Hand-over after the visit to the regional grid company

They need a compact secondary substation, a steel kiosk for housing estates and small works. It takes 10 kV from a cable ring and gives 400 V to the street. About 300 a year, at a middle price: sound, not showy.

**Duty**
- 400 kVA at 50 Hz, continuous, outdoors, -25 to +40 °C. Supply adjustable by 5% either way in 2.5% steps, with the power off.
- The 10 kV side is 12 kV class: 75 kV impulse, 630 A through the ring, 20 kA for 2 s, also when earthed. The ring must stay live while the transformer is off. A fault in one phase of the transformer feed must cut off all three.
- Four outgoing circuits of 145 A, and at least 60 kvar of power factor correction, in steps.

**Site**
- Everything within 3.1 x 3.5 m and 2.8 m high. One crane lift of at most 4.5 t, complete with oil.
- It sits on a concrete rim over an oil-tight pit and is held by four M20 anchors. The site earth has two M12 lugs.
- All cables rise from the pit: two ring circuits of three single cores, 240 mm², 34 mm across, and four 4 x 120 mm² cables, 45 mm across. One ring circuit comes from an overhead line. Jointers want 750 mm from cable entry to ring terminal.
- Roof load 2.5 kN/m². Protection IP23D.

**Use**
- Crews work from outside. Outer doors open at least 90°, stay open in wind and take padlocks. Meters are read with the doors shut.
- Nobody may reach the 10 kV cables before they are earthed. No switching action may need more than 250 N by hand.

The maker is a general power-equipment works with machining, winding, plate work, welding, resin work, joinery and finishing. Foundries, forges, moulders, ceramic works, extruders and electrical wholesalers supply the rest.

# The design

**Three rooms inside 3.1 by 3.5 metres**

At 400 kVA the currents are 23 A at 10 kV and 577 A at 400 V. With about 4% impedance, a fault on the 400 V side draws 577 / 0.04 = 14.4 kA. The transformer loses about 5.1 kW at full load. These figures set the copper, the breakers and the ventilation.

I need roughly 760 x 1400 mm for a finned transformer, three 10 kV panels of 375 x 900, and three 400 V cubicles of 800 x 600. Side by side behind one long wall they take 1400 + 1125 + 2400 = 4925 mm, far over the plot. A walk-in kiosk adds an aisle of about 800 to a 2400 x 2800 body. With eaves of 150 that makes 3500 x 3100, which fills the plot and leaves no room for lifting eyes. So I set the rooms as a T: transformer front left, 10 kV rear left, 400 V along the right. Each room opens to the outside. The body comes to 2400 x 2800.

**Carrying and lifting it**

The base is welded from 100 x 50 x 5 channel. Folded 2.5 mm posts, sills and heads make the cage, with 2 mm panels and door leaves. At 300 a year, laser cutting and folding need no dedicated press tools; only the louvres go to the turret press.

I estimate 3600 kg, of which the transformer is about 1480. It sits off-centre, so the front left lifting pin carries about 36%, or 12.7 kN. With the sling 73 mm out, where the pin's head begins to flare, the 40 mm pin sees 12,700 x 73 / 6240 = 149 MPa, against 235 MPa yield for S235. That margin of 1.6 is too thin for a lift, so the pins must be 50 mm: 12,700 x 73 / 12,270 = 76 MPa. That counts on all four slings pulling; a stiff base can hang from two opposite pins, so that case must be worked out too. Each pin also twists the side channel behind it, here with 12,700 x 0.073 = 927 N m, and that is still to be worked out. The long bearer gets about 110 MPa from the transformer alone, and the switchgear adds to that, so the full load must be worked out before any lift. The first base needs a proof lift, with a spreader wider than the roof, as the eaves reach out past the pins.

Three rafters carry the roof. The middle one takes 2.5 x 0.975 x 2.4² / 8 = 1.76 kN m, about 70 MPa beside its air holes. Its thin upper edge could still buckle, so that is a load test too. The roof bolts on from inside, and it lifts off by four eyes when the transformer must be changed.

**The transformer and its heat**

The core has 240 cm² of net steel. With 26 turns on the low side, each turn gives 231 / 26 = 8.9 V, and the flux is 8.9 / (4.44 x 50 x 0.024) = 1.67 T. The low winding is 400 x 0.55 copper foil at 2.6 A/mm². The high winding is 2.5 mm wire, 1126 turns at the middle tap and 1182 in all, which gives the 5%. A crank under the cover shifts three sprung bridges along six contacts per phase, for five positions.

An expansion vessel above the tank would let air reach the oil. I prefer a sealed tank with pleated walls. The 350 litres swell by about 20 litres over 80 K; spread over 16.5 m² of fin, that is 1.2 mm a face. The fins are too stiff for it: with its edges held, a 1.5 mm wall 160 deep needs about 86 kPa to bulge that far, and the relief valve opens at 35. They must be thinner or deeper, and their stress worked out from -25 °C to full heat. The same 60 fins shed the heat, at 5070 / 16.5 = 307 W/m². Two ceiling fans of 600 m³/h draw air in through louvres and floor slots and blow it out under the eaves. At free flow it warms by 5070 / (0.33 x 1200) = 13 K. Filters will cut that flow. Two more fans behind a hood serve the 400 V room.

The tray under the transformer can't hold all the oil, so it drains through a 60 mm hole to the pit.

**Ring panels only 375 wide**

75 kV impulse asks for 120 mm of air round bare parts. Three 8 mm contacts across a panel need 4 x 120 + 3 x 8 = 504 mm, and three such panels make 1512, wider than the 1425 doorway. So I put the poles one behind another, 200 apart. The 40 x 8 busbars carry 630 A at 2 A/mm² and pass the panel sides through windows that clear them by 128 mm.

Open air-break switches would need those gaps inside the switch as well. I cast a sealed epoxy shell, filled with SF6, round the fixed contacts. At 900 switches a year the moulds are worth making. Paired blades on a cast rotor turn 60° from closed to open and another 60° to earth. Vanes on the rotor drive gas along the arcs. The shelf that carries the shell is stainless, so that no magnetic ring closes round the poles there. The bottom plate is still mild steel with a separate hole for each ring core; at 630 A it would heat up, so it should be stainless too.

The speed must not depend on the operator. The lever charges a spring for the first half of its quarter turn; past dead centre the spring takes over. It stores ½ x 19.5 x (55.5² - 35.2²) = 18 J. Gears of 60 and 40 teeth turn the wheel 135°, and a 79° slot in it keeps the blades at rest until then. Closing and earthing have separate shafts. A shutter on the blades' shaft covers the earthing shaft while the switch is closed, and the load shaft while it is earthed. A bar frees the cable door only near the earthed position.

In the transformer panel, a blown fuse lifts a finger on a common trip shaft. That frees a hammer with 27 J behind it, enough to push the 18 J spring over dead centre and open all three phases. The circuit from the overhead line gets surge arresters.

**The 400 V side**

Tinned 40 x 10 copper bars leave the transformer at 577 / 400 = 1.4 A/mm². They pass the steel partition through one window round all four, closed by a laminate plate, since steel between the phases would heat up. A 630 A breaker feeds the busbars, and four 250 A breakers feed the street. Three 30 kvar capacitors rated at 440 V give 3 x 30 x (400/440)² = 74 kvar at 400 V.

I buy breakers, meters, capacitors, contactors, fuses, arresters, cable terminations, fans and door locks.

**Order of building**

Base first, then the cage, partitions and ventilation. The transformer, ring panels and 400 V board are built apart and lowered in from above. Links, cables and covers follow, then the doors and the roof, and last the wiring to the fans and lamps.

**Check against the brief**

- Size: met, 2810 over the roof eyes x 3100 x 2475. It is still a wide load on the road: 2590 over the lifting pins with the roof off.
- Mass: 3600 kg estimated against 4500; to be weighed.
- 400 kVA from -25 to +40 °C: missed, as the tank fins are too stiff for the oil's swelling; to be tested once they are changed.
- 630 A, IP23D and roof load: to be tested, the first once the bottom plate is stainless.
- Voltage steps: met, five positions.
- 75 kV: to be tested. The front fuse clip is under 90 mm from the mechanism wall and relies on a polycarbonate shroud.
- 20 kA for 2 s: missed when earthed. Closed, the contacts have 240 mm², enough for the heat, but their grip at the current's peak is to be tested. Earthed, the link to the earthing horn has only 13 x 8 = 104 mm². At about 185 A√s/mm² it lasts (185 x 104 / 20,000)² = 0.9 s; 2 s needs 153 mm². The 12 mm earthing rod, at 113 mm², is also too thin, and its 50 mm² lead limits an earth fault to 6.5 kA for 2 s at best. The link must be 24 x 8 = 192 mm² and the rod 16 mm, which alters the moulds, and the lead, its M8 bolts and all earthing behind it must be sized for 20 kA.
- Ring live with the transformer off: met, as the transformer has its own switch. Three-phase trip: to be tested.
- Outgoing circuits: met, 250 A breakers for 145 A. Correction: met, 74 kvar.
- Entry to ring terminal: met, 1048 mm. Cable entries: met, with sleeves for 34 and 45 mm.
- Anchors and earth: met, four 22 mm holes and two M12 points.
- Doors: opening and locking met, as all seven leaves open 100° and the four locks take padlocks. If the feeder door is fully open first, though, the edge of the capacitor door catches its louvres by about 7 mm; the feeder door should stop at 95°. Staying open in wind is missed: only a wave washer's friction holds each stay, which a gust can overcome, so each track needs a catch. Meters: met, read through a window.
- Earthed before access: met for the ring cables when their door is opened, but nothing stops the earth from being taken off again while it stands open; that needs a second lock. Missed for the transformer feed. The mesh barrier behind the transformer doors leaves a gap of about 210 mm at the top, some 650 mm from a bare bushing lug and within an arm's reach, and its openings of 97 x 45 mm let a hand through; it needs full height and a finer mesh. In the fuse panel only the switch side of the fuses is earthed. After a fuse has blown, the crew must open the main breaker and prove the transformer side dead. Safety can't rest on that: an earthing switch below the fuses has to close before the door is freed, and room for it must be found.
- Hand force: normal switching takes 33 N m / 0.3 m = 110 N plus friction, met. Resetting the fuse trip takes 78 / 0.3 = 260 N, missed slightly; a longer lever cures it.
- Price: not costed.

One trade-off remains. The cage is plain DC01 under powder coat, so scratches need prompt touching up. SF6 is still open: some markets restrict it, and the EU largely bars it from new switchgear up to 24 kV from 2026. The buyer must say whether it may be installed before the moulds are made; if not, the switch has to be redesigned for another gas.

**Open points**

The model that follows has none of these changes yet. Its release waits for:

- lifting pins, side channels and bearer
- the 20 kA earth path, and the earth below the fuses
- second door lock, mesh barrier and door catches
- stainless bottom plate
- softer tank fins
- the buyer's answer on SF6
- the feeder door's stop and the longer lever

design.py (build123d, millimetres) builds the pieces and their assembly, and ends with product, the parts list, where each made piece names the folder of its shop programs. Its other words: bodies: what moves as one, the first standing still; joins: how the copies of a body hold; joints: a tree, each at 0 in the pose drawn; stops: copies that meet at the end of a range; loops: pins that close a linkage; couples: gears, screws, belts and cables; followers: pushed along until they touch; springs: their two ends; order: each copy with the way it comes from, and how far; show: about six seconds of the product at work; stands: false if it is held, hung or bolted down; mounted: what a wall, door or bench holds; bends: pressed aside as the other moves; carries: the load of its use; yearly: how many are made in a year; spec: the ratings, loads, sizes and flows of such a product; drives: what moves each axis; tools: tool points with their payload; harnesses: wires and cables with their ends, holds and runs, cut to length; fills: oil, gas, sand, potting or vacuum in a vessel, not drawn. Part 1 of 9:

FILE: design.py
"""Compact secondary substation, 10/0.4 kV, 400 kVA: a steel kiosk with transformer, MV and LV rooms set as a T."""
import functools
import math

from build123d import *


def row(count, pitch, middle=0):
    return [middle + (k - (count - 1) / 2) * pitch for k in range(count)]


def grid(us, vs):
    return [(u, v) for u in us for v in vs]


def about(size, middle=0):
    return middle - size / 2, middle + size / 2


def polar(radius, angle, centre=(0, 0)):
    return centre[0] + radius * math.cos(math.radians(angle)), centre[1] + radius * math.sin(math.radians(angle))


BOTH = (-1, 1)

# ---------------------------------------------------------------- Standard parts
HEXAGON = {4: (7, 2.8, 3.2), 5: (8, 3.5, 4.7), 6: (10, 4, 5.2), 8: (13, 5.3, 6.8), 10: (16, 6.4, 8.4), 12: (18, 7.5, 10.8), 16: (24, 10, 14.8), 20: (30, 12.5, 18)}  # across flats, head, nut
WASHER = {6: (6.4, 12, 1.6), 8: (8.4, 16, 1.6), 10: (10.5, 20, 2), 12: (13, 24, 2.5)}  # bore, outside, thickness
CONICAL = {8: (18, 2), 10: (23, 2.5), 12: (29, 3)}  # DIN 6796: outside, thickness
CLEAR = {4: 4.5, 5: 5.5, 6: 6.6, 8: 9, 10: 11, 12: 13.5, 16: 17.5, 20: 22}  # clearance holes
COARSE = {4: 0.7, 5: 0.8, 6: 1, 8: 1.25, 10: 1.5, 12: 1.75, 16: 2, 20: 2.5}  # pitches
LONG_FOLD, WIDE_FOLD = 2, 4  # inside radii of long folds in light sheet: in strips, in wide blanks
COPPER_BEND = 1.5  # inside radius of folded copper plate, in thicknesses
TAP_RUN_OUT = 2  # pitches of drilled hole under a blind thread
PLAY = 0.1  # of a shaft in a reamed bore
SHEET_SCREW, LONG_SHEET_SCREW = (4.8, 9.5), (4.8, 13)  # through a sheet, through the flange of a unit
PILOT, PASS = 3.8, 5.5  # holes for the sheet screw: where it bites, where it passes
CORNER_GAP = 0.2  # between the flanges of a pan

# ---------------------------------------------------------------- Enclosure
# Each wall has its own frame: x to the right as seen from outside, y inward from the outer face, z from the ground.
WIDTH, LENGTH = 2400, 2800
BASE_H, BASE_FLANGE, BASE_WALL = 100, 50, 5  # rolled channel
COPE = (BASE_FLANGE - BASE_WALL, BASE_WALL + 1)  # length and depth
WALL_TOP, WALL_DEPTH = 2200, 40
T_FRAME, T_SKIN, T_LIGHT, T_FLOOR = 2.5, 2, 1.5, 3
FLOOR_Z = BASE_H + T_FLOOR
FLOOR_X, FLOOR_Y = WIDTH / 2 - WALL_DEPTH - 2, LENGTH / 2 - WALL_DEPTH - 2
LIFT_PIN_Y, LIFT_PIN_D, LIFT_PIN_OUT, LIFT_HEAD_D, T_GUSSET = (-775, 960), 40, 95, 70, 8
FOOT_X, FOOT = 1100, (80, 52, 12)
EARTH_POINTS, EARTH_Z, EARTH_PAD = {"front": (-1010, -958), "right": (-1250, -1295)}, 55, (30, 60, 15)  # stud and tag along the wall
POST_JAMB, POST_PLAIN, POST_WIDE, MULLION, DOOR_POST = 60, 185, 155, 160, 50
END_PANEL = 570
END_PANEL_X = WIDTH / 2 - POST_PLAIN - END_PANEL / 2
MULLION_X = END_PANEL_X - END_PANEL / 2
PARTITION_X, PARTITION_Y, PARTITION_TOP, PARTITION_FLANGE = MULLION_X - T_FRAME, 335, 2236, 30
PARTITION_SCREW_Z = row(3, 850, 1150)
SIDE_PANEL = (LENGTH / 2 - POST_PLAIN + PARTITION_Y) / 2
MV_SIDE_PANEL = LENGTH / 2 - POST_PLAIN - PARTITION_Y
BEARER_X, CROSS_BEARER_Y, LV_BEARER_Y = 450, (-935, -135, PARTITION_Y - 5, 1270), (-545, 395)
CAGE_BOLT_Y = 22

# Doorways: middle along the wall, clear width between the jambs
END_WAY = MULLION_X - MULLION + WIDTH / 2 - POST_JAMB
END_WAY_X = MULLION_X - MULLION - END_WAY / 2
LV_WAY = 1645
LV_WAY_X = POST_JAMB - LENGTH / 2 + LV_WAY / 2
SINGLE_WAY = LENGTH - POST_JAMB - LV_WAY - DOOR_POST - POST_WIDE
SINGLE_WAY_X = LENGTH / 2 - POST_WIDE - SINGLE_WAY / 2
SILL_Z, HEAD_Z, DOOR_GAP, LEAF_DEPTH = 160, 2090, 4, 25
LEAF_Z = (SILL_Z + DOOR_GAP, HEAD_Z - DOOR_GAP)
DOOR_MID = (SILL_Z + HEAD_Z) / 2
END_LEAF, LV_LEAF, SINGLE_LEAF = (END_WAY - 3 * DOOR_GAP) / 2, (LV_WAY - 3 * DOOR_GAP) / 2, SINGLE_WAY - 2 * DOOR_GAP
REBATE, LIP, SEAL_W, SEAL_T = 34, 36, 12, 12
PIVOT, HINGE_PIN, HINGE_Z, LUG_T, FORK_H, DOOR_OPEN = 9, 6, row(3, 725, DOOR_MID), 8, 40, 100
FORK_X, T_FORK, FORK_THROAT, FORK_GAP, LUG_EYE = (-5, 20), 15, 13, LUG_T + 0.4, 6.2
STIFFENER, STIFFENER_IN = (30, 18, 1780), (51, 35)  # section and length; middles from the hinge edge and the free edge
STAY, STAY_ARM, STAY_EYE_Y, TRACK_Y, STAY_Z, STAY_T = 280, 150, 22, 58, 215, 3
STAY_SHOULDER = (8, STAY_T + 0.2)  # of the screw that the stay turns on
LOCK_IN, LOCK_Z, LOCK_RIM, LOCK_BODY, LOCK_WELL, LOCK_PROUD, LOCK_SCREW = 100, 1115, (95, 178), (76, 150), (70, 144), 10, 82
SPINDLE_Z, CRANK, FLAP_Z, FLAP_Y, LEVER_Y = 40, 20, 68, -7, -2.5  # in the lock case
FLAP_OPEN, LEVER_OUT, LOCK_TURN = 106, 35, 90
CRANK_PIN = CRANK * math.sqrt(0.5)
GUIDE_IN, GUIDE_Z, GUIDE_HEAD, GUIDE_SEAT = 70, (205, 2045), 28, 14
ROD_W, ROD_Y, ROD_SHOT = 16, (12, 16), 23
SWITCH_IN, SWITCH_Z, SWITCH_Y = 200, 2044, 19  # door switch
DRIP_Z, DRIP_OUT, DRIP_PAST = 2146, 25, 30
BARRIER_H, BARRIER_Y, BARRIER_SCREW_IN, BARRIER_SCREW_Z, MESH, MESH_PITCH = 705, 62, 25, about(560), 45, 52

# Louvre boxes: width, columns, their pitch
WALL_BOX, END_BOX, SIDE_BOX = (405, 3, 131), (535, 4, 131), (565, 5, 107)
BOX_Z, BOX_DEPTH, BOX_FLANGE = (272, 648), 45, 30
BOX_MID = sum(BOX_Z) / 2
LOUVRE, LOUVRE_ROWS, LOUVRE_PITCH, LOUVRE_Z = (80, 14, 6), 13, 24, 462
VENT, VENT_PITCH, MAT_H, MAT_T = (110, 95), (120, 105), 335, 15  # openings and filter behind a box
HOOD_W, HOOD_DEPTH, HOOD_Z, HOOD_BROW, HOOD_FLANGE, HOOD_SCREW_Z = 468, 150, (1750, 2150), 2060, 24, (1790, 2080)
HOOD_SCREW_X = HOOD_W / 2 - 13
FAN, FAN_DEPTH, FAN_BORE, FAN_HUB, FAN_HOLES, FAN_FLANGE = 180, 60, 170, 70, 152, 6
HOOD_FANS, ROOF_FANS = grid(about(210), [1930]), grid(about(500, -430), [-500])
WINDOW, WINDOW_X, WINDOW_Z, WINDOW_R, WINDOW_GRID = (419, 364), 106, 1699, 25, (10, 9)
SIGN, RATING_PLATE, LABEL, NOTICE, T_SIGN = (210, 268), (215, 168), (170, 90), (250, 188), 1

# Roof
NECK, NECK_WALL, EAVE, FASCIA, RISE, ROOF_LAP = 40, 4, 150, 155, 80, 20
SOFFIT_Z = WALL_TOP + NECK
ROOF_X, ROOF_Y = WIDTH / 2 + EAVE, LENGTH / 2 + EAVE
ROOF_SLOPE = math.degrees(math.atan2(RISE, ROOF_X))
SOFFIT_LOUVRES = grid(row(26, 107), row(4, LOUVRE_PITCH, -EAVE / 2))
RAFTER_Y, RAFTER_END, RAFTER_FLANGE, EYE_Z = row(3, 975), 1320, 40, 2321
ROOF_BOLTS = {"front": (END_WAY_X - 450, END_WAY_X + 450, END_PANEL_X), "right": (LV_WAY_X - 450, LV_WAY_X + 450, SINGLE_WAY_X),
              "left": (SIDE_PANEL * 1.5 - PARTITION_Y, SIDE_PANEL / 2 - PARTITION_Y, -MV_SIDE_PANEL / 2 - PARTITION_Y)}  # the base is bolted at the same places
ROOF_BOLTS["rear"] = tuple(-x for x in ROOF_BOLTS["front"])
LAMPS, LAMP_SCREWS = [(-430, -1200), (850, -300), (-430, 1280)], 330

# Ways of the wiring
CEILING_TIES = {"front": (770, -1200, 1), "LV": (770, -750, 1), **{f"trunk {k}": (600, y, 1) for k, y in enumerate(row(4, 380, 320), 1)}, "to LV lamp": (950, -430, 0),
                "transformer": (200, -1000, 0), "fan": (-400, -900, 0), "last fan": (-600, -900, 0), "MV": (50, 1100, 0), "to MV switch": (-440, 1100, 0),
                "to partition": (630, -1000, 0), "first fan": (-180, -800, 1), "to transformer switch": (-225, -1100, 1), "to LV switch": (900, -485, 0)}
HEATER_TIES = [(1100, z, 1) for z in (1900, 1500, 1100, 700)]
WIRE_HOLES, WIRE_HOLE = {"transformer": (-1000, 2180), "sensor": (-1180, 1430), "MV": (1100, 2180)}, 20

# Floors
EARTH_BOSSES, EARTH_BOSS_H = {"transformer": (300, -950), "LV": (1100, -1330), "MV": (385, 1265)}, 20
TRAFO_X, TRAFO_Y, GAUGE = -430, -510, 550
TRAY, RAIL_L = (1100, 1560, 95), 1500
RAIL_TOP = FLOOR_Z + T_SKIN + BASE_H
LONG_FLOOR_SCREWS = grid([PARTITION_X - 17], (-1250, -520, 200)), grid([PARTITION_X - 17], (500, 1200))
CROSS_FLOOR_SCREWS = grid(about(1300, -375), [PARTITION_Y - 19])
MV_W, MV_D, MV_H, MV_FRONT = 375, 900, 1600, 1260  # panels, and the y of their fronts
MV_X = row(3, MV_W, END_WAY_X)
MV_FEET, MV_POLE_PITCH = [(135, 70), (-135, 830)], 200
MV_POLES = row(3, MV_POLE_PITCH, 520)
LV_W, LV_D, LV_H, LV_FRONT = 800, 600, 1900, 1070  # cubicles, and the x of their fronts
LV_Y = row(3, LV_W, -50)
LV_FEET, LV_GLAND, LV_GLAND_Y = grid(about(LV_W - 44), (80, 480)), (640, 200), 290

# ---------------------------------------------------------------- Transformer, 400 kVA Dyn11, sealed, oil filled; its origin lies on the rails
TANK_W, TANK_L, TANK_H, T_TANK, T_TANK_FLOOR = 440, 1080, 1000, 1.5, 4
SKID, T_SKID, TANK_EARTH = (100, 60, 660), 5, (310, 35)
TANK_Z = SKID[1] + T_TANK_FLOOR
FIN_GAP, FIN_DEPTH, FIN_PITCH, FIN_RIM, SIDE_FINS, END_FINS = 6, 160, 45, 70, 22, 8
RIM, T_RIM, RIM_BOLT, T_COVER = 50, 12, 30, 8
COVER_RUBBER, BUSHING_RUBBER, SQUEEZE = 5, 4, 0.2  # gaskets are drawn free, a tenth into each face
T_GASKET, T_SEAT = COVER_RUBBER * (1 - SQUEEZE), BUSHING_RUBBER * (1 - SQUEEZE)
RIM_Z = TANK_Z + TANK_H
COVER_Z = RIM_Z + T_GASKET
COVER_TOP = COVER_Z + T_COVER
RIM_X, RIM_Y = TANK_W / 2 + T_TANK, TANK_L / 2 + T_TANK
SIDE_BOLTS, END_BOLTS = row(9, 130), row(4, 130)
COVER_BOLTS = grid(about(2 * (RIM_X + RIM_BOLT)), SIDE_BOLTS) + grid(END_BOLTS, about(2 * (RIM_Y + RIM_BOLT)))
CORE_STEPS = [(180, 60), (160, 102), (130, 138), (90, 166)]  # strip width, depth of the stack: 240 cm2 net, 1.67 T at 8.9 V a turn
LIMB_PITCH, CORE_WINDOW, CORE_FOOT, CORE_FOOT_WALL = 340, 460, 50, 4
LIMBS = row(3, LIMB_PITCH)
CLAMP, T_CLAMP_BOARD = (120, 50, 5, 970), 5  # channel and length
LOW_YOKE = TANK_Z + CORE_FOOT + CLAMP[0] / 2
TOP_YOKE = LOW_YOKE + CORE_WINDOW + CORE_STEPS[0][0]
CLAMP_X, YOKE_BOLT_Y = CORE_STEPS[-1][1] / 2 + T_CLAMP_BOARD, 455
TIE_IN, TIE_ROD, T_BEARER, BEARER_GAP, T_RING, OIL_HOLE = 28, 570, 30, (110, 18), 25, 20
RING_Z = LOW_YOKE + CLAMP[0] / 2 + T_BEARER
COIL_Z, COIL_H = RING_Z + T_RING, CORE_WINDOW - 2 * T_RING
CORE_TUBE, LV_COIL, BARRIER_TUBE, HV_COIL = (192, 200), (200, 242), (250, 256), (264, 326)  # inside and outside diameters
LEAD_W, T_LEAD, LEAD_X, LEAD_Y, PHASE_LEAD_X, STAR_X = 40, 6, 104, 26, 156, 182
LV_BUSHINGS, HV_BUSHINGS = grid([120], row(4, 150)), grid([-110], row(3, 265))  # N, L1, L2, L3 and U, V, W
LV_HOLE, HV_HOLE, HV_STUD_CIRCLE = 45, 74, 123  # tank holes 1/630 and 24/250, which serves 12 to 36 kV
HV_STUDS = [polar(HV_STUD_CIRCLE / 2, 45 + 90 * k) for k in range(4)]
LV_UPPER, LV_LOWER, STEM_COLLAR, HV_FLANGE, HV_UPPER, HV_LOWER, HV_CAP = 55, 30, 10, 20, 210, 70, 14
LEAD_TOP = COVER_Z - LV_LOWER - STEM_COLLAR
FLAG_Z, FLAG_HOLES, FLAG_BACK, FLAG_FOOT, T_FLAG = COVER_TOP + 90, (55, 95), -25, 25, 12
TAP_X, TAP_RAIL_Z, T_TAP_RAIL, T_TAP_SLIDER, TAP_POST_Y, TAP_PITCH, TAP_CRANK, TAP_TURN = 15, 985, 12, 10, 335, 20, 46, 60
TAP_SHAFT, TAP_GROUPS, TAP_CONTACT_X, TAP_BOSS = (TAP_X - TAP_CRANK, 450), row(3, 210), -22, 30
TAP_LEAD_IN = (18, 3)  # mouth and length of the cone that eases the O-ring into its bore, 18 degrees by ISO 3601-2
TAP_SLIDER_Z, TAP_TRAVEL = TAP_RAIL_Z + T_TAP_RAIL, TAP_CRANK * math.sin(math.radians(TAP_TURN))
TAP_CRANK_Z = TAP_SLIDER_Z + T_TAP_SLIDER + 2
RISER_X, LEAD_CLEAT_Z, T_LEAD_CLEAT = -190, TOP_YOKE + CLAMP[0] / 2, 15
HV_LEAD_D, HV_LEAD_OFF, DELTA_Z, T_LEAD_BOARD = 9, 70, (COIL_Z + 65, COIL_Z + 20), 10  # over the crepe paper; a coil's ends from its taps; levels of the short and the long delta links
LINE_LEADS, LEAD_BOARDS = [y + s * HV_LEAD_OFF for y, s in zip(LIMBS, (-1, 1, 1))], about(LIMB_PITCH)
DRAIN_SOCKET, DRAIN_PITCH, FILLER_TUBE, FILLER_THREAD, POCKET_DEPTH, POCKET_HEAD = (20, 34, 20), 1.5, (46, 60), (48, 2, 22), 90, 25
T_LIFTING_LUG, HANGER, T_BUSHING_CLAMP, CLAMP_LEDGE = 12, (40, 6), 6, (CORE_STEPS[-1][1] - CORE_STEPS[-2][1]) / 2
LV_STEM, LV_STEM_THREAD, LV_STEM_TAP, HV_STEM, HV_STEM_HEAD, HV_STEM_THREAD = 152, 100, 20, 12, (22, 8), 60
LV_TURNS, LV_FOIL, HV_TURNS, HV_WIRE = 26, (400, 0.55), 1182, 2.5  # 1126 HV turns at the middle tap
FILLER, FILLER_H, POCKET, COVER_LUGS, DRAIN_Z = (20, -450), 170, (160, -400), ((-150, -470), (150, 470)), 36

# ---------------------------------------------------------------- MV panels: x to the right, y inward from the front, z from the floor
MV_FACE, MV_FLANGE, T_MV, MV_WALL, MV_SILL, MV_LINTEL = 24, 22, 3, 170, 128, 1030
MV_INSIDE = MV_W - 2 * T_SKIN
MV_DOOR_W, MV_DOOR_DEPTH, MV_DOOR_OPEN, MV_PANE, MV_PANE_Z = 351, 20, 90, (110, 180), 800
MV_PIVOT = (MV_DOOR_W / 2 - PIVOT, PIVOT)
MV_DOOR_STOP = (MV_DOOR_W / 2 + 5, -7)
MV_TIES, MV_COVER_SCREWS, MV_ROOF_SCREWS = grid((80, 840), [900]), grid(about(MV_W - 28), (1080, 1550)), grid(about(MV_W - 26), (100, 820))
AXIS_Z = 1230  # of the load switch
SHELL_R, SHELL_WALL, SHELL_Y, SHELL_END, SHELL_FLANGE = 110, 12, (200, 840), 24, (280, 14)
SHELL_BOLTS = grid(about(252), row(3, 300, MV_POLES[1]))
BLADE_R, CONTACT_W, T_BLADE, T_CONTACT, CONTACT_R, TERMINAL_R, EARTH_R = 80, 30, 4, 8, 58, 180, 106
ROTOR_R, T_VANE, VANE_GAP, NOZZLE, BAFFLE_X, BAFFLE_NOTCH = 28, 8, 1.5, 30, (17, 22), 40  # of the puffer
CONTACT_LEAF, LEAF_OFF, LEAF_TOUCH = (24, 1.2), 3.5, 69  # contact spring: width and thickness; its gap to the blade in the rotor; the radius at which it presses
BLADE_STEP, HANDLE_STEP, OPEN_PLAY = 60, 90, 4  # from closed to open, and on to earthed; the open blades have that play to each wheel
BUSBAR_WINDOW, BUSBAR_WINDOW_Z, MV_BAR_W = (680, 296), AXIS_Z + TERMINAL_R, 40
# The spring drive: places (x, z) from the switch's axis, angles anticlockwise as seen from the front. The earthing side mirrors the load side.
MODULE, SECTOR_TEETH, WHEEL_TEETH, SECTOR_SPAN, T_GEAR, BACKLASH = 3, 60, 40, 102, 10, 0.2
LOAD_SHAFT = (90, -120)
EARTH_SHAFT, LOAD_WAY = (LOAD_SHAFT[0], -LOAD_SHAFT[1]), math.degrees(math.atan2(LOAD_SHAFT[1], LOAD_SHAFT[0]))
GEAR_RATIO = SECTOR_TEETH / WHEEL_TEETH
LOST_MOTION, LEVER_PLAY = GEAR_RATIO * HANDLE_STEP - BLADE_STEP + OPEN_PLAY, HANDLE_STEP / 2  # of a wheel on the blades, of the lever on its shaft
WHEEL_OPEN, SECTOR_OPEN, CRANK_OPEN = 180 + OPEN_PLAY - LOST_MOTION / 2, LOAD_WAY + 180 + HANDLE_STEP / 2, 147.5  # with the switch open
FLAG_Y, PLATE_Y, SPRING_Y, DOG_Y, GEAR_Y, T_SHUTTER = (18, 30), (31, 35), 96, (136, 148), (153.4, 164), 2.5
COUPLING_D, COUPLING_Y, TONGUE = 26, (175, 189), 10  # between the mechanism and the switch
JOURNAL, STUB_D, STUB_Y, SHAFT_D, FLAG_SEAT, ROTOR_SEAT = 16, 20, (18.5, 30.5), 25, (16, 6), (20, 8)  # a seat: its diameter, and its flat from the axis
DOG_R, CRANK_R, T_CRANK, DRIVE_PIN, STOP_R = 35, 55, 12, 12, 50
FORK_D, FORK_SEAT, PLUNGER, SLEEVE = 28, 24, (16, 115), (30, 110)  # of the spring's guide: diameters, and lengths from the pin
FORK_EYE, FORK_SLOT, SLEEVE_FLOOR, SLEEVE_VENT = DRIVE_PIN + 0.1, (T_CRANK + 0.6, 32), FORK_SEAT + 16, 3
DRIVE_SPRING, TRIP_SPRING = (6, 44, 12, 168), (6, 36, 22, 186)  # wire, outside, coils, free length
FLAG_PIN_R, FLAG_PIN_AT, INTERLOCK_Y, INTERLOCK_GUIDES = 30, 300, (10.9, 14.9), (-80, -140)
FLAG_PIN = polar(FLAG_PIN_R, FLAG_PIN_AT)
TRIP_AXIS, TRIP_D, TRIP_FLAT, TRIP_LIFT, TRIP_PIN_Y = (-110, -125), 16, 5, 12, PLATE_Y[0] - 2.2
TRIP_BORE, PAWL_REACH, PAWL_WAY, PAWL_TAIL, PAWL_Y, T_FINGER = TRIP_D + 0.25, 45, 75, 35, (35.2, 45.2), 10
HAMMER_ARM, HAMMER_NOSE, HAMMER_Y, HAMMER_SWING, STRIKE_AT, STRIKE_Y = 65, 100, (47, 57), 31, 160, 64
HAMMER_PIN = polar(PAWL_REACH, PAWL_WAY, TRIP_AXIS)
HAMMER_AXIS = polar(HAMMER_ARM, PAWL_WAY - 90, HAMMER_PIN)
PILLAR_D = 14
PILLARS = [polar(STOP_R, LOAD_WAY, LOAD_SHAFT), polar(STOP_R, -LOAD_WAY, EARTH_SHAFT), polar(PAWL_TAIL, 270, TRIP_AXIS), (-50, 135)]  # they stop the sectors and the pawl, and hold the trip spring
SOCKET_D, SOCKET_Y, SOCKET_RELIEF, LEVER_BAR, LEVER_REACH, LEVER_AT, LEVER_OFF = 32, (-15, STUB_Y[1]), 14, (25, 10), 350, 100, 35
FUSE_BODY, FUSE_CAP, FUSE_D, FUSE_OFF, CLIP_BOLT = 292, (45, 33), 56, 32, 44  # HV fuse 292; its axis from the terminal's face; clip's bolt from the cap's middle
FUSE_Z = AXIS_Z - TERMINAL_R - CLIP_BOLT - (FUSE_BODY + FUSE_CAP[1]) / 2
LOW_CLIP_Z = 2 * FUSE_Z - (AXIS_Z - TERMINAL_R)
FUSE_Y = [y - T_CONTACT / 2 - FUSE_OFF for y in MV_POLES]
POST_H, POST_OFF, T_FUSE_TERMINAL, T_CLIP, T_SHROUD, INSERT = 145, -35, 5, 0.8, 3, (17, 30)
MV_CABLE_D, MV_CABLE_PITCH, GROMMET_HOLE, CLEAT_Z, CLEAT_OUT = 22, 140, 40, 1250, 50
TERMINATION, T_LUG, LUG_AXIS, CABLE_SIDES = 300, 3, 6, (-1, 1, 0)  # the side on which the cable of each pole runs
MV_CABLE_Z, STRESS_CONE, RING_STRESS_CONE, SCREEN_TAIL, SCREEN_STUD_Z, SCREEN_BOSS_X = 170, 34, 48, 30, 60, 130  # the screen leaves a termination SCREEN_TAIL above its foot
MV_EARTH_X, MV_EARTH_Z, MV_EARTH_HOLE, MV_EARTH_END = -130, 55, (-155, 110), -MV_W - 230
MV_EARTH_TIES = (800, 400)
GAS_PORT, GAS_VALVE_H, GAS_DIAL, GAS_STEM, INSTRUMENT_Y = (-10, 85), 18, (50, 22), 10, 1  # from the switch's axis; the instruments' faces lie in the cover
INDICATOR_AT, INDICATOR, INDICATOR_CUT, INDICATOR_DEPTH = (-45, 185), (96, 48), (92, 45), 45
SCREEN_LEAD, SCREEN_TIE_Z = (-70, -52), 1260  # where the cable of the voltage indicator leaves the shell, and is tied
SCREEN_RING, SCREEN_LEAD_D, SCREEN_HOLE, SCREEN_END = (54, -128, -112), 5, 12, SHELL_Y[0] - 1.5
RING_CABLE_D, RING_CLEAT, RING_CLEAT_Z, T_CLEAT, T_CLEAT_RAIL = 34, 30, 110, 25, 5  # cores of 240 mm2
RING_TERMINATION, T_RING_LUG, RING_HOLE, RING_TAIL = 400, 8, 50, 85
ARRESTER_L, ARRESTER_OFF, ARRESTER_Z, ARRESTER_RAIL, T_STRAP = 168, 32, 1010, (40, 12), 3
ARRESTERS, ARRESTER_FOOT = [(y + ARRESTER_OFF, ARRESTER_Z) for y in MV_POLES], ARRESTER_RAIL[1] - MV_INSIDE / 2
HEATER_AT, HEATER_SCREWS = (900, 450), 150

# ---------------------------------------------------------------- LV cubicles: x to the right, y inward from the front, z from the floor
LV_FLANGE, LV_INSIDE = 40, LV_W - 2 * T_SKIN
LOW_COVER_Z, TOP_COVER_Z = (110, 1398), (1400, LV_H)
BAR_W, T_BAR, BUS_Y, BUS_Z = 40, 10, 160, (900, 820, 740, 660)  # L1, L2, L3, N
BUS_X = (LV_Y[0] - LV_W / 2 + 3, LV_Y[2] - LV_W / 2 + 245)  # ends of the busbars, along the product's y
BUS_MID, BUS_WINDOW = (BUS_Y + T_BAR / 2, sum(BUS_Z) / 4), (70, 330)
SUPPORT_SCREWS = grid(about(100, BUS_MID[0]), about(300, BUS_MID[1]))
MAIN, FEEDER = (140, 255, 110, 45, 180, 10), (105, 161, 86, 35, 110, 8)  # breakers: width, height, depth, pole pitch, fixing holes apart, terminal screw
MAIN_AT, FEEDER_X, FEEDER_Z = (75, 1150), row(4, 170), 490
LINK_PITCH, LINK_Z, LINK_JOINT_Y, CT_Y = 150, 1560, 250, 380
LINK_Y = LV_Y[0] + MAIN_AT[0] - LINK_PITCH / 2
LINK_X = row(4, LINK_PITCH, LINK_Y - LV_Y[0])  # N, L1, L2, L3 in the incomer
LINK_PLATE, LINK_PLATE_Z, LINK_LIFT = (620, 280), LINK_Z + 70, 160
LINK_PLATE_SCREWS = grid(about(LINK_PLATE[0] - 30, LINK_Y), about(LINK_PLATE[1] - 30, LINK_PLATE_Z))
DROPPER_W, T_DROPPER = 20, 5
GEAR_PLATE_Y, AUX_PLATE_Y, RAIL_LENGTH, RAIL_SCREWS = 150, 53, 500, about(450)
POLE, MODULAR, CONTACTOR, TERMINAL = 17.8, (85, 68, 45, 44), (114, 130, 68, 91), (48, 42, 14, 31.5)  # height, depth, nose, shoulder
TERMINAL_PITCH = 6.2
# Handles of the breakers: height of the pivot over the back, length, thickness, throw from on to off
MAIN_HANDLE, FEEDER_HANDLE, MODULAR_HANDLE = (MAIN[2] - 25, 42, 16, 30), (FEEDER[2] - 20, 38, 12, 30), (MODULAR[1], 12, 4, 60)
AUX_DEVICES, AUX_WINDOW = [("Terminal strip", -170), ("Auxiliary breaker", -90), ("Auxiliary breaker", -54), ("Meter breaker", 0), ("Surge protector", 72)], (218, 46)
STEP_BREAKER_X, STEP_CONTACTOR_X = row(3, 150, -35), row(3, 150, 35)
SIDE_HOLE_Y, SIDE_HOLE_Z, SIDE_TIE_Y, SIDE_TIE_Z = 300, (330, 1750), (300, 380, 460), (480, 700, 1150, 1550)
CROSS_RAIL, CROSS_RAIL_TIES, TRAY_Z = (80, 25), row(3, 280), SIDE_HOLE_Z[1] - 35  # two of the upper cross rails carry the control wiring
LACING_ANGLE, LACING_SLOT, LACING_PITCH = (25, 20), (10, 8), 17
OUTGOING_D, OUTGOING_HOLE, LOOM_Y, LOOM_Z = 45, 63, 170, 1640
LACING = {"meters": (LOOM_Y + 8, LOOM_Z + 10), "earth": (162, 300), "outgoing": (LV_GLAND_Y + OUTGOING_D / 2, 90), "steps": (34, 790)}  # y and z of the face of each bar
AUX_RAIL_Z, STEP_RAIL_Z, CAPACITOR_Z = 400, 1150, 200
CAN = (116, 250)
METERS = [("Power meter", 92, 30, 1700), ("Temperature controller", 68, -200, 1700)] + [("Ammeter", 68, x, 1540) for x in row(3, 110, 30)]  # piece, cut-out, x, z
EARTH_BAR_Z, EARTH_BAR_BOLTS = 70, [y + s * (LV_W / 2 - 22) for y, s in zip(LV_Y, (-1, -1, 1))]


# ================================================================ Features that many pieces share
# A sketch across an axis uses the other two coordinates in order: X (y, z), Y (x, z), Z (x, y).
WAYS = {"+X": (1, 0, 0), "-X": (-1, 0, 0), "+Y": (0, 1, 0), "-Y": (0, -1, 0), "+Z": (0, 0, 1), "-Z": (0, 0, -1)}
CUT = Mode.SUBTRACT


def outline(*corners):
    """A polygon; a third number rounds that corner."""
    with BuildSketch() as sketch:
        with BuildLine():
            Polyline(*[c[:2] for c in corners], close=True)
        make_face()
        for c in corners:
            if len(c) == 3:
                fillet(sketch.vertices().sort_by_distance((c[0], c[1], 0))[0], c[2])
    return sketch.sketch


def circles(centres, d):
    with BuildSketch() as sketch:
        with Locations(*centres):
            Circle(d / 2)
    return sketch.sketch


def rectangles(centres, w, h, r=0):
    with BuildSketch() as sketch:
        with Locations(*centres):
            RectangleRounded(w, h, r) if r else Rectangle(w, h)
    return sketch.sketch


def slot(a, b, width):
    with BuildSketch() as sketch:
        SlotCenterPoint(((a[0] + b[0]) / 2, (a[1] + b[1]) / 2), b, width)
    return sketch.sketch


def curved_slot(radius, start, sweep, width, centre=(0, 0)):
    with BuildSketch() as sketch:
        with BuildLine():
            arc = CenterArc(centre, radius, start, sweep, mode=Mode.PRIVATE)
        SlotArc(arc, width)
    return sketch.sketch


def hexagon(across_flats):
    with BuildSketch() as sketch:
        RegularPolygon(across_flats / 2, 6, major_radius=False)
    return sketch.sketch


def flatted(d, flat):
    """A round with a flat on top, 'flat' from its middle."""
    with BuildSketch() as sketch:
        Circle(d / 2)
        with Locations((0, flat + d / 2)):
            Rectangle(d, d, mode=CUT)
    return sketch.sketch


def gear(module, teeth):
    """Involute teeth of 20 degrees, the first on the first axis."""
    pitch = module * teeth / 2
    base, root, tip = pitch * math.cos(math.radians(20)), pitch - 1.25 * module, pitch + module

    def unwound(r):
        return math.degrees(math.sqrt(r * r - base * base) / base - math.acos(base / r))

    def flank(k, side):
        half = 90 / teeth - math.degrees(BACKLASH / 2 / pitch) + unwound(pitch)
        return [polar(r, 360 * k / teeth + side * (half - unwound(max(r, base)))) for r in (root, max(base, pitch - module), pitch, tip)]

    with BuildSketch() as sketch:
        with BuildLine():
            for k in range(teeth):
                for points in (flank(k, -1), flank(k, 1)):
                    Line(*points[:2])
                    ThreePointArc(*points[1:])
                RadiusArc(flank(k, 1)[3], flank(k, -1)[3], tip)
                Line(flank(k, 1)[0], flank(k + 1, -1)[0])
        make_face()
    return sketch.sketch


def strip(points, t, radius=None):
    """Section of a folded sheet, bent at an inside radius of t unless another, or one for each bend, is given.
    The points run along the face that is outside at the first bend (inside, if t is negative)."""
    face = [Vector(*p) for p in points]
    runs = [(b - a).normalized() for a, b in zip(face, face[1:])]
    turns = [math.copysign(1, a.cross(b).Z) for a, b in zip(runs, runs[1:])]
    side, t = turns[0] * math.copysign(1, t), abs(t)
    inner = radius if isinstance(radius, list) else [radius or t] * len(turns)
    normals = [Vector(-r.Y, r.X) * side for r in runs]
    back = [p + (a + b) * (t / (1 + a.dot(b))) for p, a, b in zip(face, normals[:1] + normals, normals + normals[-1:])]
    with BuildSketch() as sketch:
        with BuildLine():
            FilletPolyline(*face, radius=[r + t * (turn == side) for r, turn in zip(inner, turns)])
            FilletPolyline(*back, radius=[r + t * (turn != side) for r, turn in zip(inner, turns)])
            Line(face[0], back[0])
            Line(face[-1], back[-1])
        make_face()
    return sketch.sketch


def prism(axis, sketch, a, b, mode=Mode.ADD):
    """Extrudes a sketch from a to b along an axis."""
    plane = {"X": Plane.YZ.offset(min(a, b)), "Y": Plane.XZ.offset(-min(a, b)), "Z": Plane.XY.offset(min(a, b))}[axis]
    extrude(sketch.moved(plane.location), amount=abs(b - a), dir=WAYS["+" + axis], mode=mode)


def block(x, y, z, mode=Mode.ADD):
    prism("Z", rectangles([(sum(x) / 2, sum(y) / 2)], abs(x[1] - x[0]), abs(y[1] - y[0])), *z, mode)


def rod(axis, d, a, b, centre=(0, 0)):
    prism(axis, circles([centre], d), a, b)


def holes(axis, centres, d, a, b):
    if centres:
        prism(axis, circles(centres, d), a, b, CUT)


def core_size(d, pitch=None):
    return round(d - (pitch or COARSE[d]) + 0.01, 1)


def blind_thread(axis, d, mouth, depth):
    """A tapped hole on the axis; a negative depth runs against the axis."""
    holes(axis, [(0, 0)], core_size(d), mouth, mouth + depth + math.copysign(TAP_RUN_OUT * COARSE[d], depth))
    holes(axis, [(0, 0)], d, mouth, mouth + depth)


def tie_holes(axis, ties, a, b):
    """A pair of holes for each cable tie: (u, v, 0) where the cable runs along u, (u, v, 1) along v."""
    holes(axis, [(u + s * 7 * turn, v + s * 7 * (1 - turn)) for u, v, turn in ties for s in BOTH], 6, a, b)


def fold(axis, points, t, a, b, radius=None):
    prism(axis, strip(points, t, radius), a, b)


def turned(*profile, axis="Z", mode=Mode.ADD):
    """Revolves a profile of (radius, height[, corner radius]) about Z or Y."""
    revolve(outline(*profile).moved((Plane.XZ if axis == "Z" else Plane.XY).location), axis=Axis.Z if axis == "Z" else Axis.Y, mode=mode)


def pan(axis, u, v, at, depth, t, u_flanges=(1, 1), v_flanges=(1, 1), radius=None):
    """A sheet across an axis, its outer face at 'at', with flanges that reach 'depth' along the axis on the edges named."""
    first, second = [a for a in "XYZ" if a != axis]
    relief = t + (radius or t)
    for across, span, flanges, along, length, ends in ((first, u, u_flanges, second, v, v_flanges), (second, v, v_flanges, first, u, u_flanges)):
        if not any(flanges):
            continue
        section = [(span[0], at + depth)] * flanges[0] + [(span[0], at), (span[1], at)] + [(span[1], at + depth)] * flanges[1]
        fold(along, [p if across < axis else p[::-1] for p in section], t, length[0] + relief * ends[0], length[1] - relief * ends[1], radius)
        for edge, inward, there in zip(span, (t, -t), flanges):
            if there and any(ends):  # the flange runs on past the bend relief to close the corner
                box = {across: (edge, edge + inward), axis: (at + math.copysign(relief, depth), at + depth),
                       along: (length[0] + (t + CORNER_GAP) * ends[0], length[1] - (t + CORNER_GAP) * ends[1])}
                block(box["X"], box["Y"], box["Z"])


def channel(height, flange, wall):
    """Section of a rolled channel, its back on the second axis."""
    return outline((0, 0), (flange, 0), (flange, wall), (wall, wall), (wall, height - wall), (flange, height - wall), (flange, height), (0, height))


def tube(inside, outside, height):
    with BuildPart() as part:
        rod("Z", outside, 0, height)
        Hole(inside / 2)
    return part.part


def panel_clips(cut_out, t):
    """Sprung clips on an instrument's case, which catch behind a panel of that thickness."""
    for s in BOTH:
        prism("Y", outline((s * (cut_out - 1) / 2, -t), (s * (cut_out + 1.2) / 2, -t), (s * (cut_out - 1) / 2, -t - 10)), *about(12))


def mitre(length, width, z):
    for s in BOTH:
        prism("Z", outline((s * length / 2, 0), (s * length / 2, width), (s * (length / 2 - width), width)), *z, CUT)


# ================================================================ The list of pieces, filled by the functions below
PIECES = {}
STEEL, SHEET, STAINLESS, COPPER, BRASS = "mild steel S235", "steel DC01", "stainless steel 304", "copper ETP", "brass C360"
GALVANISED, EPOXY = "galvanised steel DX51D", "cast epoxy"
GREY, BLACK, ZINC = "#c9c7c1 paint", "black paint", "zinc steel"


def listed(**entry):
    """Lists the piece of make_side_plate() as "Side plate"."""
    def note(function):
        folder = function.__name__.removeprefix("make_")
        words = " ".join(w.upper() if w in ("lv", "mv", "hv", "din") else w for w in folder.split("_"))
        PIECES[words[0].upper() + words[1:]] = entry if "bought" in entry else {"folder": folder, **entry}
        return functools.cache(function)
    return note


def made(material, finish, **more):
    return listed(material=material, finish=finish, **more)


def bought(what, material, finish, grams, **more):
    return listed(bought=what, material=material, finish=finish, grams=grams, **more)


def thread(d, start, end, male=False, pitch=None):
    return {"male": male, "d": d, "pitch": pitch or COARSE[d], "from": list(start), "to": list(end)}


# ================================================================ Standard parts
@functools.cache
def make_bolt(d, length):
    with BuildPart() as bolt:
        prism("Z", hexagon(HEXAGON[d][0]), 0, HEXAGON[d][1])
        rod("Z", d, -length, 0)
    return bolt.part


@functools.cache
def make_nut(d):
    with BuildPart() as nut:
        prism("Z", hexagon(HEXAGON[d][0]), 0, HEXAGON[d][2])
        Hole(d / 2)
    return nut.part


@functools.cache
def make_lock_nut(d):
    across, _, height = HEXAGON[d]
    with BuildPart() as nut:
        prism("Z", hexagon(across), 0, height)
        rod("Z", 0.9 * across, height, height + 0.3 * d)
        Hole(d / 2)
    return nut.part


@functools.cache
def make_washer(d):
    bore, outside, t = WASHER[d]
    with BuildPart() as washer:
        rod("Z", outside, 0, t)
        Hole(bore / 2)
    return washer.part


@functools.cache
def make_contact_nut(d):  # its captive conical washer is drawn pressed flat
    outside, t = CONICAL[d]
    with BuildPart() as nut:
        rod("Z", outside, 0, t)
        prism("Z", hexagon(HEXAGON[d][0]), t, t + HEXAGON[d][2])
        Hole(d / 2)
    return nut.part


@functools.cache
def make_contact_bolt(d, length):  # likewise
    outside, t = CONICAL[d]
    with BuildPart() as bolt:
        rod("Z", outside, 0, t)
        prism("Z", hexagon(HEXAGON[d][0]), t, t + HEXAGON[d][1])
        rod("Z", d, t - length, 0)
    return bolt.part


@functools.cache
def make_cap_screw(d, length):
    with BuildPart() as screw:
        rod("Z", {4: 7, 5: 8.5, 6: 10, 8: 13, 10: 16}[d], 0, d)
        rod("Z", d, -length, 0)
        prism("Z", hexagon(0.8 * d), 0.45 * d, d, CUT)
    return screw.part


@functools.cache
def make_sheet_screw(d, length):
    with BuildPart() as screw:
        turned((0, -length), (0.5, -length), (d / 2, 0.8 * d - length), (d / 2, 0), (4.55, 0), (4.55, 2.3), (3, 4), (0, 4))
        block(about(4.5), about(1), (2, 4), CUT)
        block(about(1), about(4.5), (2, 4), CUT)
    return screw.part


def standard(name, code):
    PIECES.setdefault(name, {"bought": code})
    return name


def bolt(d, length):
    return standard(f"Bolt M{d}x{length}", f"ISO4017 M{d}x{length}")


def cap_screw(d, length):
    return standard(f"Cap screw M{d}x{length}", f"ISO4762 M{d}x{length}")


def nut(d):
    return standard(f"Nut M{d}", f"ISO4032 M{d}")


def lock_nut(d):
    return standard(f"Lock nut M{d}", f"ISO7040 M{d}")


def washer(d):
    return standard(f"Washer M{d}", f"ISO7089 M{d}")


def sprung(name, what, grams, helix):
    PIECES.setdefault(name, {"bought": f"{what} with captive conical washer", "material": "steel", "finish": ZINC, "grams": round(grams), "threads": [helix]})
    return name


def contact_nut(d):
    t = CONICAL[d][1]
    return sprung(f"Contact nut M{d}", f"hex nut M{d}", d ** 3 / 60, thread(d, (0, 0, 0), (0, 0, t + HEXAGON[d][2])))


def contact_bolt(d, length):
    t = CONICAL[d][1]
    return sprung(f"Contact bolt M{d}x{length}", f"hex bolt M{d}x{length}", d ** 3 / 60 + d * d * length / 160, thread(d, (0, 0, t - length), (0, 0, 0), True))


SCREW = standard("Sheet screw", "TAPPING {}x{}".format(*SHEET_SCREW))
LONG_SCREW = standard("Long sheet screw", "TAPPING {}x{}".format(*LONG_SHEET_SCREW))


# ================================================================ Base
def base_channel(wall, length, pins=()):
    with BuildPart() as part:
        prism("X", channel(BASE_H, BASE_FLANGE, BASE_WALL), *about(length))
        mitre(length, BASE_FLANGE, (0, BASE_H))
        holes("Z", grid(ROOF_BOLTS[wall], [CAGE_BOLT_Y]), 8, BASE_H - BASE_WALL, BASE_H)
        holes("Y", grid(pins, [BASE_H / 2]), LIFT_PIN_D, 0, BASE_WALL)
    return part.part


@made(STEEL, BLACK)
def make_front_channel():
    return base_channel("front", WIDTH)


@made(STEEL, BLACK)
def make_rear_channel():
    return base_channel("rear", WIDTH)


@made(STEEL, BLACK)
def make_right_channel():
    return base_channel("right", LENGTH, LIFT_PIN_Y)


@made(STEEL, BLACK)
def make_left_channel():
    return base_channel("left", LENGTH, [-y for y in LIFT_PIN_Y])


def bearer(length, coped):
    """A cross member; where it is coped, its web runs on into the channel that it meets"""
    reach, depth = COPE
    with BuildPart() as part:
        prism("X", channel(BASE_H, BASE_FLANGE, BASE_WALL), 0, length)
        for x in ((0, reach), (length - reach, length))[:coped]:
            for z in (0, BASE_H):
                block(x, (0, BASE_FLANGE), about(2 * depth, z), CUT)
    return part.part


@made(STEEL, BLACK)
def make_long_bearer():
    return bearer(LENGTH - 2 * BASE_WALL, 2)


@made(STEEL, BLACK)
def make_cross_bearer():
    return bearer(WIDTH / 2 + BEARER_X - BASE_WALL, 1)


@made(STEEL, BLACK)
def make_lv_bearer():
    return bearer(WIDTH / 2 - BEARER_X - 2 * BASE_WALL, 2)


@made(STEEL, BLACK)
def make_lifting_pin():
    r, head = LIFT_PIN_D / 2 - 0.05, LIFT_HEAD_D / 2
    with BuildPart() as part:
        turned((0, -40), (r - 1.5, -40), (r, -38.5), (r, LIFT_PIN_OUT - 22), (head, LIFT_PIN_OUT - 10), (head, LIFT_PIN_OUT, 2), (0, LIFT_PIN_OUT))
    return part.part


@made(STEEL, BLACK)
def make_pin_gusset():
    """Stands between the channel's flanges and carries the inner end of a lifting pin"""
    with BuildPart() as part:
        block(about(100), about(BASE_H - 2 * BASE_WALL), (0, T_GUSSET))
        Hole(LIFT_PIN_D / 2)
    return part.part


@made(STEEL, BLACK)
def make_anchor_foot():
    w, out, t = FOOT
    with BuildPart() as part:
        prism("Z", outline((-w / 2, 0), (-w / 2, -out, 5), (w / 2, -out, 5), (w / 2, 0)), 0, t)
        holes("Z", [(0, -out / 2)], CLEAR[20], 0, t)  # for an M20 anchor
    return part.part


@made(STAINLESS, "stainless steel")
def make_earth_pad():
    w, h, t = EARTH_PAD
    with BuildPart() as part:
        block(about(w), about(h), (0, t))
        Hole(12 / 2)  # M12, for a lug with hole 13
    return part.part


@made(STAINLESS, "stainless steel")
def make_earth_boss():
    return tube(8, 30, EARTH_BOSS_H)


@made("aluminium 5052-H32", "white paint")
def make_earth_tag():
    with BuildPart() as part:
        rod("Z", 36, 0, T_SIGN)
    return part.part


def mv_plan(panel, points):
    """Points of an MV panel's plan, in the product."""
    return [(MV_X[panel] - x, MV_FRONT - y) for x, y in points]


def lv_plan(cubicle, points):
    return [(LV_FRONT - y, LV_Y[cubicle] + x) for x, y in points]


def lv_feet(cubicle):
    """The row is bolted down at each joint between cubicles, and at both ends."""
    return LV_FEET if cubicle == 2 else LV_FEET[:2]


GLAND_SCREWS = grid(about(LV_GLAND[0] + 30), about(LV_GLAND[1] + 30, LV_GLAND_Y))


@made(STEEL, BLACK)
def make_transformer_floor():
    with BuildPart() as part:
        block((-FLOOR_X, BEARER_X + 10), (-FLOOR_Y, PARTITION_Y + 15), (0, T_FLOOR))
        holes("Z", LONG_FLOOR_SCREWS[0] + CROSS_FLOOR_SCREWS, 6, 0, T_FLOOR)
        holes("Z", [(TRAFO_X, TRAFO_Y)], 80, 0, T_FLOOR)  # spilt oil runs to the pit
        prism("Z", rectangles(grid(about(TRAY[0] + 170, TRAFO_X), row(24, 25, TRAFO_Y)), 100, 8), *about(10), CUT)  # cool air from the cable pit
    return part.part


@made(STEEL, BLACK)
def make_mv_floor():
    with BuildPart() as part:
        block((-FLOOR_X, BEARER_X + 10), (PARTITION_Y + 15, FLOOR_Y), (0, T_FLOOR))
        holes("Z", LONG_FLOOR_SCREWS[1], 6, 0, T_FLOOR)
        holes("Z", [p for k in range(3) for p in mv_plan(k, MV_FEET)], 6, 0, T_FLOOR)
        prism("Z", rectangles([p for k in (1, 2) for p in mv_plan(k, [(0, MV_POLES[1])])], 200, 540, 10), 0, T_FLOOR, CUT)  # ring cables
    return part.part


@made(STEEL, BLACK)
def make_lv_floor():
    with BuildPart() as part:
        block((BEARER_X + 10, FLOOR_X), (-FLOOR_Y, FLOOR_Y), (0, T_FLOOR))
        holes("Z", [p for k in range(3) for p in lv_plan(k, lv_feet(k))], 6, 0, T_FLOOR)
        prism("Z", rectangles(lv_plan(1, [(0, LV_GLAND_Y)]), *LV_GLAND[::-1], 10), 0, T_FLOOR, CUT)  # outgoing cables
        holes("Z", lv_plan(1, GLAND_SCREWS), 6, 0, T_FLOOR)
    return part.part


@made(SHEET, BLACK)
def make_oil_tray():  # its corners are welded tight
    with BuildPart() as part:
        pan("Z", about(TRAY[0]), about(TRAY[1]), 0, TRAY[2], T_SKIN)
        holes("Z", [(0, 0)], 60, 0, T_SKIN)
    return part.part


@made(STEEL, BLACK)
def make_transformer_rail():  # level with the threshold
    with BuildPart() as part:
        prism("X", channel(BASE_H, BASE_FLANGE, BASE_WALL), *about(RAIL_L))
        holes("Z", grid(about(GAUGE), [BASE_FLANGE / 2]), CLEAR[16], BASE_H - BASE_WALL, BASE_H)
    return part.part


# ================================================================ Cage and walls
def corner_post(jamb):
    with BuildPart() as part:
        section = [(WALL_DEPTH, POST_PLAIN), (0, POST_PLAIN), (0, 0), (jamb, 0), (jamb, REBATE), (jamb + LIP, REBATE)]
        fold("Z", section, T_FRAME, *about(WALL_TOP - BASE_H))
    return part.part


POST_MID = (BASE_H + WALL_TOP) / 2
BARRIER_Z = about(BARRIER_H + 20, DOOR_MID)
BARRIER_HOLES = [z + dz - POST_MID for z in BARRIER_Z for dz in BARRIER_SCREW_Z]


@made(SHEET, GREY)
def make_corner_post():
    return corner_post(POST_JAMB)


@made(SHEET, GREY)
def make_barrier_post():
    with BuildPart() as part:
        add(corner_post(POST_JAMB))
        holes("Y", grid([POST_JAMB + BARRIER_SCREW_IN], BARRIER_HOLES), 6, REBATE, WALL_DEPTH)
    return part.part


@made(SHEET, GREY)
def make_wide_corner_post():
    return corner_post(POST_WIDE)


@made(SHEET, GREY)
def make_mullion():
    with BuildPart() as part:
        fold("Z", [(0, WALL_DEPTH), (0, 0), (-MULLION, 0), (-MULLION, REBATE), (-MULLION - LIP, REBATE)], T_FRAME, *about(WALL_TOP - BASE_H))
        holes("Y", grid([-MULLION - BARRIER_SCREW_IN], BARRIER_HOLES), 6, REBATE, WALL_DEPTH)
        holes("X", grid([25], [z - POST_MID for z in PARTITION_SCREW_Z]), 6, -T_FRAME, 0)
    return part.part


@made(SHEET, GREY)
def make_door_post():
    x = DOOR_POST / 2
    with BuildPart() as part:
        fold("Z", [(-x - LIP, REBATE), (-x, REBATE), (-x, 0), (x, 0), (x, REBATE), (x + LIP, REBATE)], -T_FRAME, *about(WALL_TOP - BASE_H))
    return part.part


def transom(way, leaf, outer, edge):
    """Sill or head of a doorway, from the wall's outer edge to the doorway's: a flange to bolt, a rebate for the seal, a keep for the lock rod."""
    inward = math.copysign(1, edge - outer)
    with BuildPart() as part:
        fold("X", [(WALL_DEPTH, outer), (0, outer), (0, edge), (REBATE, edge), (REBATE, edge + inward * LIP)], T_FRAME, *about(way))
        for s in BOTH:
            block((s * way / 2, s * (way / 2 - LIP)), (REBATE - T_FRAME, WALL_DEPTH), (outer, edge + inward * LIP), CUT)
        holes("Z", grid(about(900) if way > 1000 else [0], [CAGE_BOLT_Y]), CLEAR[8] + 1, outer, outer + inward * T_FRAME)
        block(about(ROD_W + 4, way / 2 - DOOR_GAP - leaf + GUIDE_IN), (ROD_Y[0] - 0.3, ROD_Y[1] + 2), (edge, edge - inward * T_FRAME), CUT)
    return part.part


@made(SHEET, GREY)
def make_end_sill():
    return transom(END_WAY, END_LEAF, BASE_H, SILL_Z)


@made(SHEET, GREY)
def make_end_head():
    return transom(END_WAY, END_LEAF, WALL_TOP, HEAD_Z)


@made(SHEET, GREY)
def make_lv_sill():
    return transom(LV_WAY, LV_LEAF, BASE_H, SILL_Z)


@made(SHEET, GREY)
def make_lv_head():
    return transom(LV_WAY, LV_LEAF, WALL_TOP, HEAD_Z)


@made(SHEET, GREY)
def make_single_sill():
    return transom(SINGLE_WAY, SINGLE_LEAF, BASE_H, SILL_Z)


@made(SHEET, GREY)
def make_single_head():
    return transom(SINGLE_WAY, SINGLE_LEAF, WALL_TOP, HEAD_Z)


SIDE_DRIP = (LENGTH - POST_JAMB - POST_WIDE + DRIP_PAST) / 2  # the side's rail is two lengths that butt


def drip_rail(length):
    with BuildPart() as part:
        fold("X", [(0, 24), (0, 10), (-DRIP_OUT, 8), (-DRIP_OUT, -3)], T_LIGHT, *about(length), LONG_FOLD)
    return part.part


@made(SHEET, GREY)
def make_end_drip_rail():
    return drip_rail(END_WAY + 2 * DRIP_PAST)

@made(SHEET, GREY)
def make_side_drip_rail():
    return drip_rail(SIDE_DRIP)


def box_screws(box):
    """Three screws along each side flange of a louvre box, and three along the top."""
    return grid(about(box[0] + BOX_FLANGE), row(3, 166, BOX_MID)) + grid(row(3, box[0] / 2 - 33), [BOX_Z[1] + BOX_FLANGE / 2])


def vent(box):
    """Cuts the openings and screw holes behind a louvre box."""
    prism("Y", rectangles(grid(row(min(box[1], 4), VENT_PITCH[0]), row(3, VENT_PITCH[1], BOX_MID)), *VENT, 5), 0, T_SKIN, CUT)
    holes("Y", box_screws(box), PILOT, 0, T_SKIN)


def wall_panel(width, screw=PILOT):
    pan("Y", about(width), (BASE_H, WALL_TOP), 0, WALL_DEPTH, T_SKIN)
    holes("Z", [(0, CAGE_BOLT_Y)], CLEAR[8] + 1, BASE_H, WALL_TOP)
    holes("X", grid([25], PARTITION_SCREW_Z), screw, *about(width))


@made(SHEET, GREY)
def make_hood_panel():
    with BuildPart() as part:
        wall_panel(END_PANEL, CLEAR[8])
        vent(WALL_BOX)
        holes("Y", HOOD_FANS, FAN_BORE, 0, T_SKIN)
        holes("Y", [p for x, z in HOOD_FANS for p in grid(about(FAN_HOLES, x), about(FAN_HOLES, z))], PILOT, 0, T_SKIN)
        holes("Y", grid(about(2 * HOOD_SCREW_X), HOOD_SCREW_Z), PASS, 0, T_SKIN)
        holes("Y", [(40 - END_PANEL / 2, BASE_H + 48)], 8, 0, T_SKIN)  # weep hole
    return part.part


@made(SHEET, GREY)
def make_rear_panel():
    with BuildPart() as part:
        wall_panel(END_PANEL, CLEAR[8])
    return part.part


@made(SHEET, GREY)
def make_vented_side_panel():
    with BuildPart() as part:
        wall_panel(SIDE_PANEL)
        vent(SIDE_BOX)
    return part.part


@made(SHEET, GREY)
def make_plain_side_panel():
    with BuildPart() as part:
        wall_panel(MV_SIDE_PANEL)
    return part.part


PARTITION_JOINT = PARTITION_Y - T_SKIN + T_LIGHT
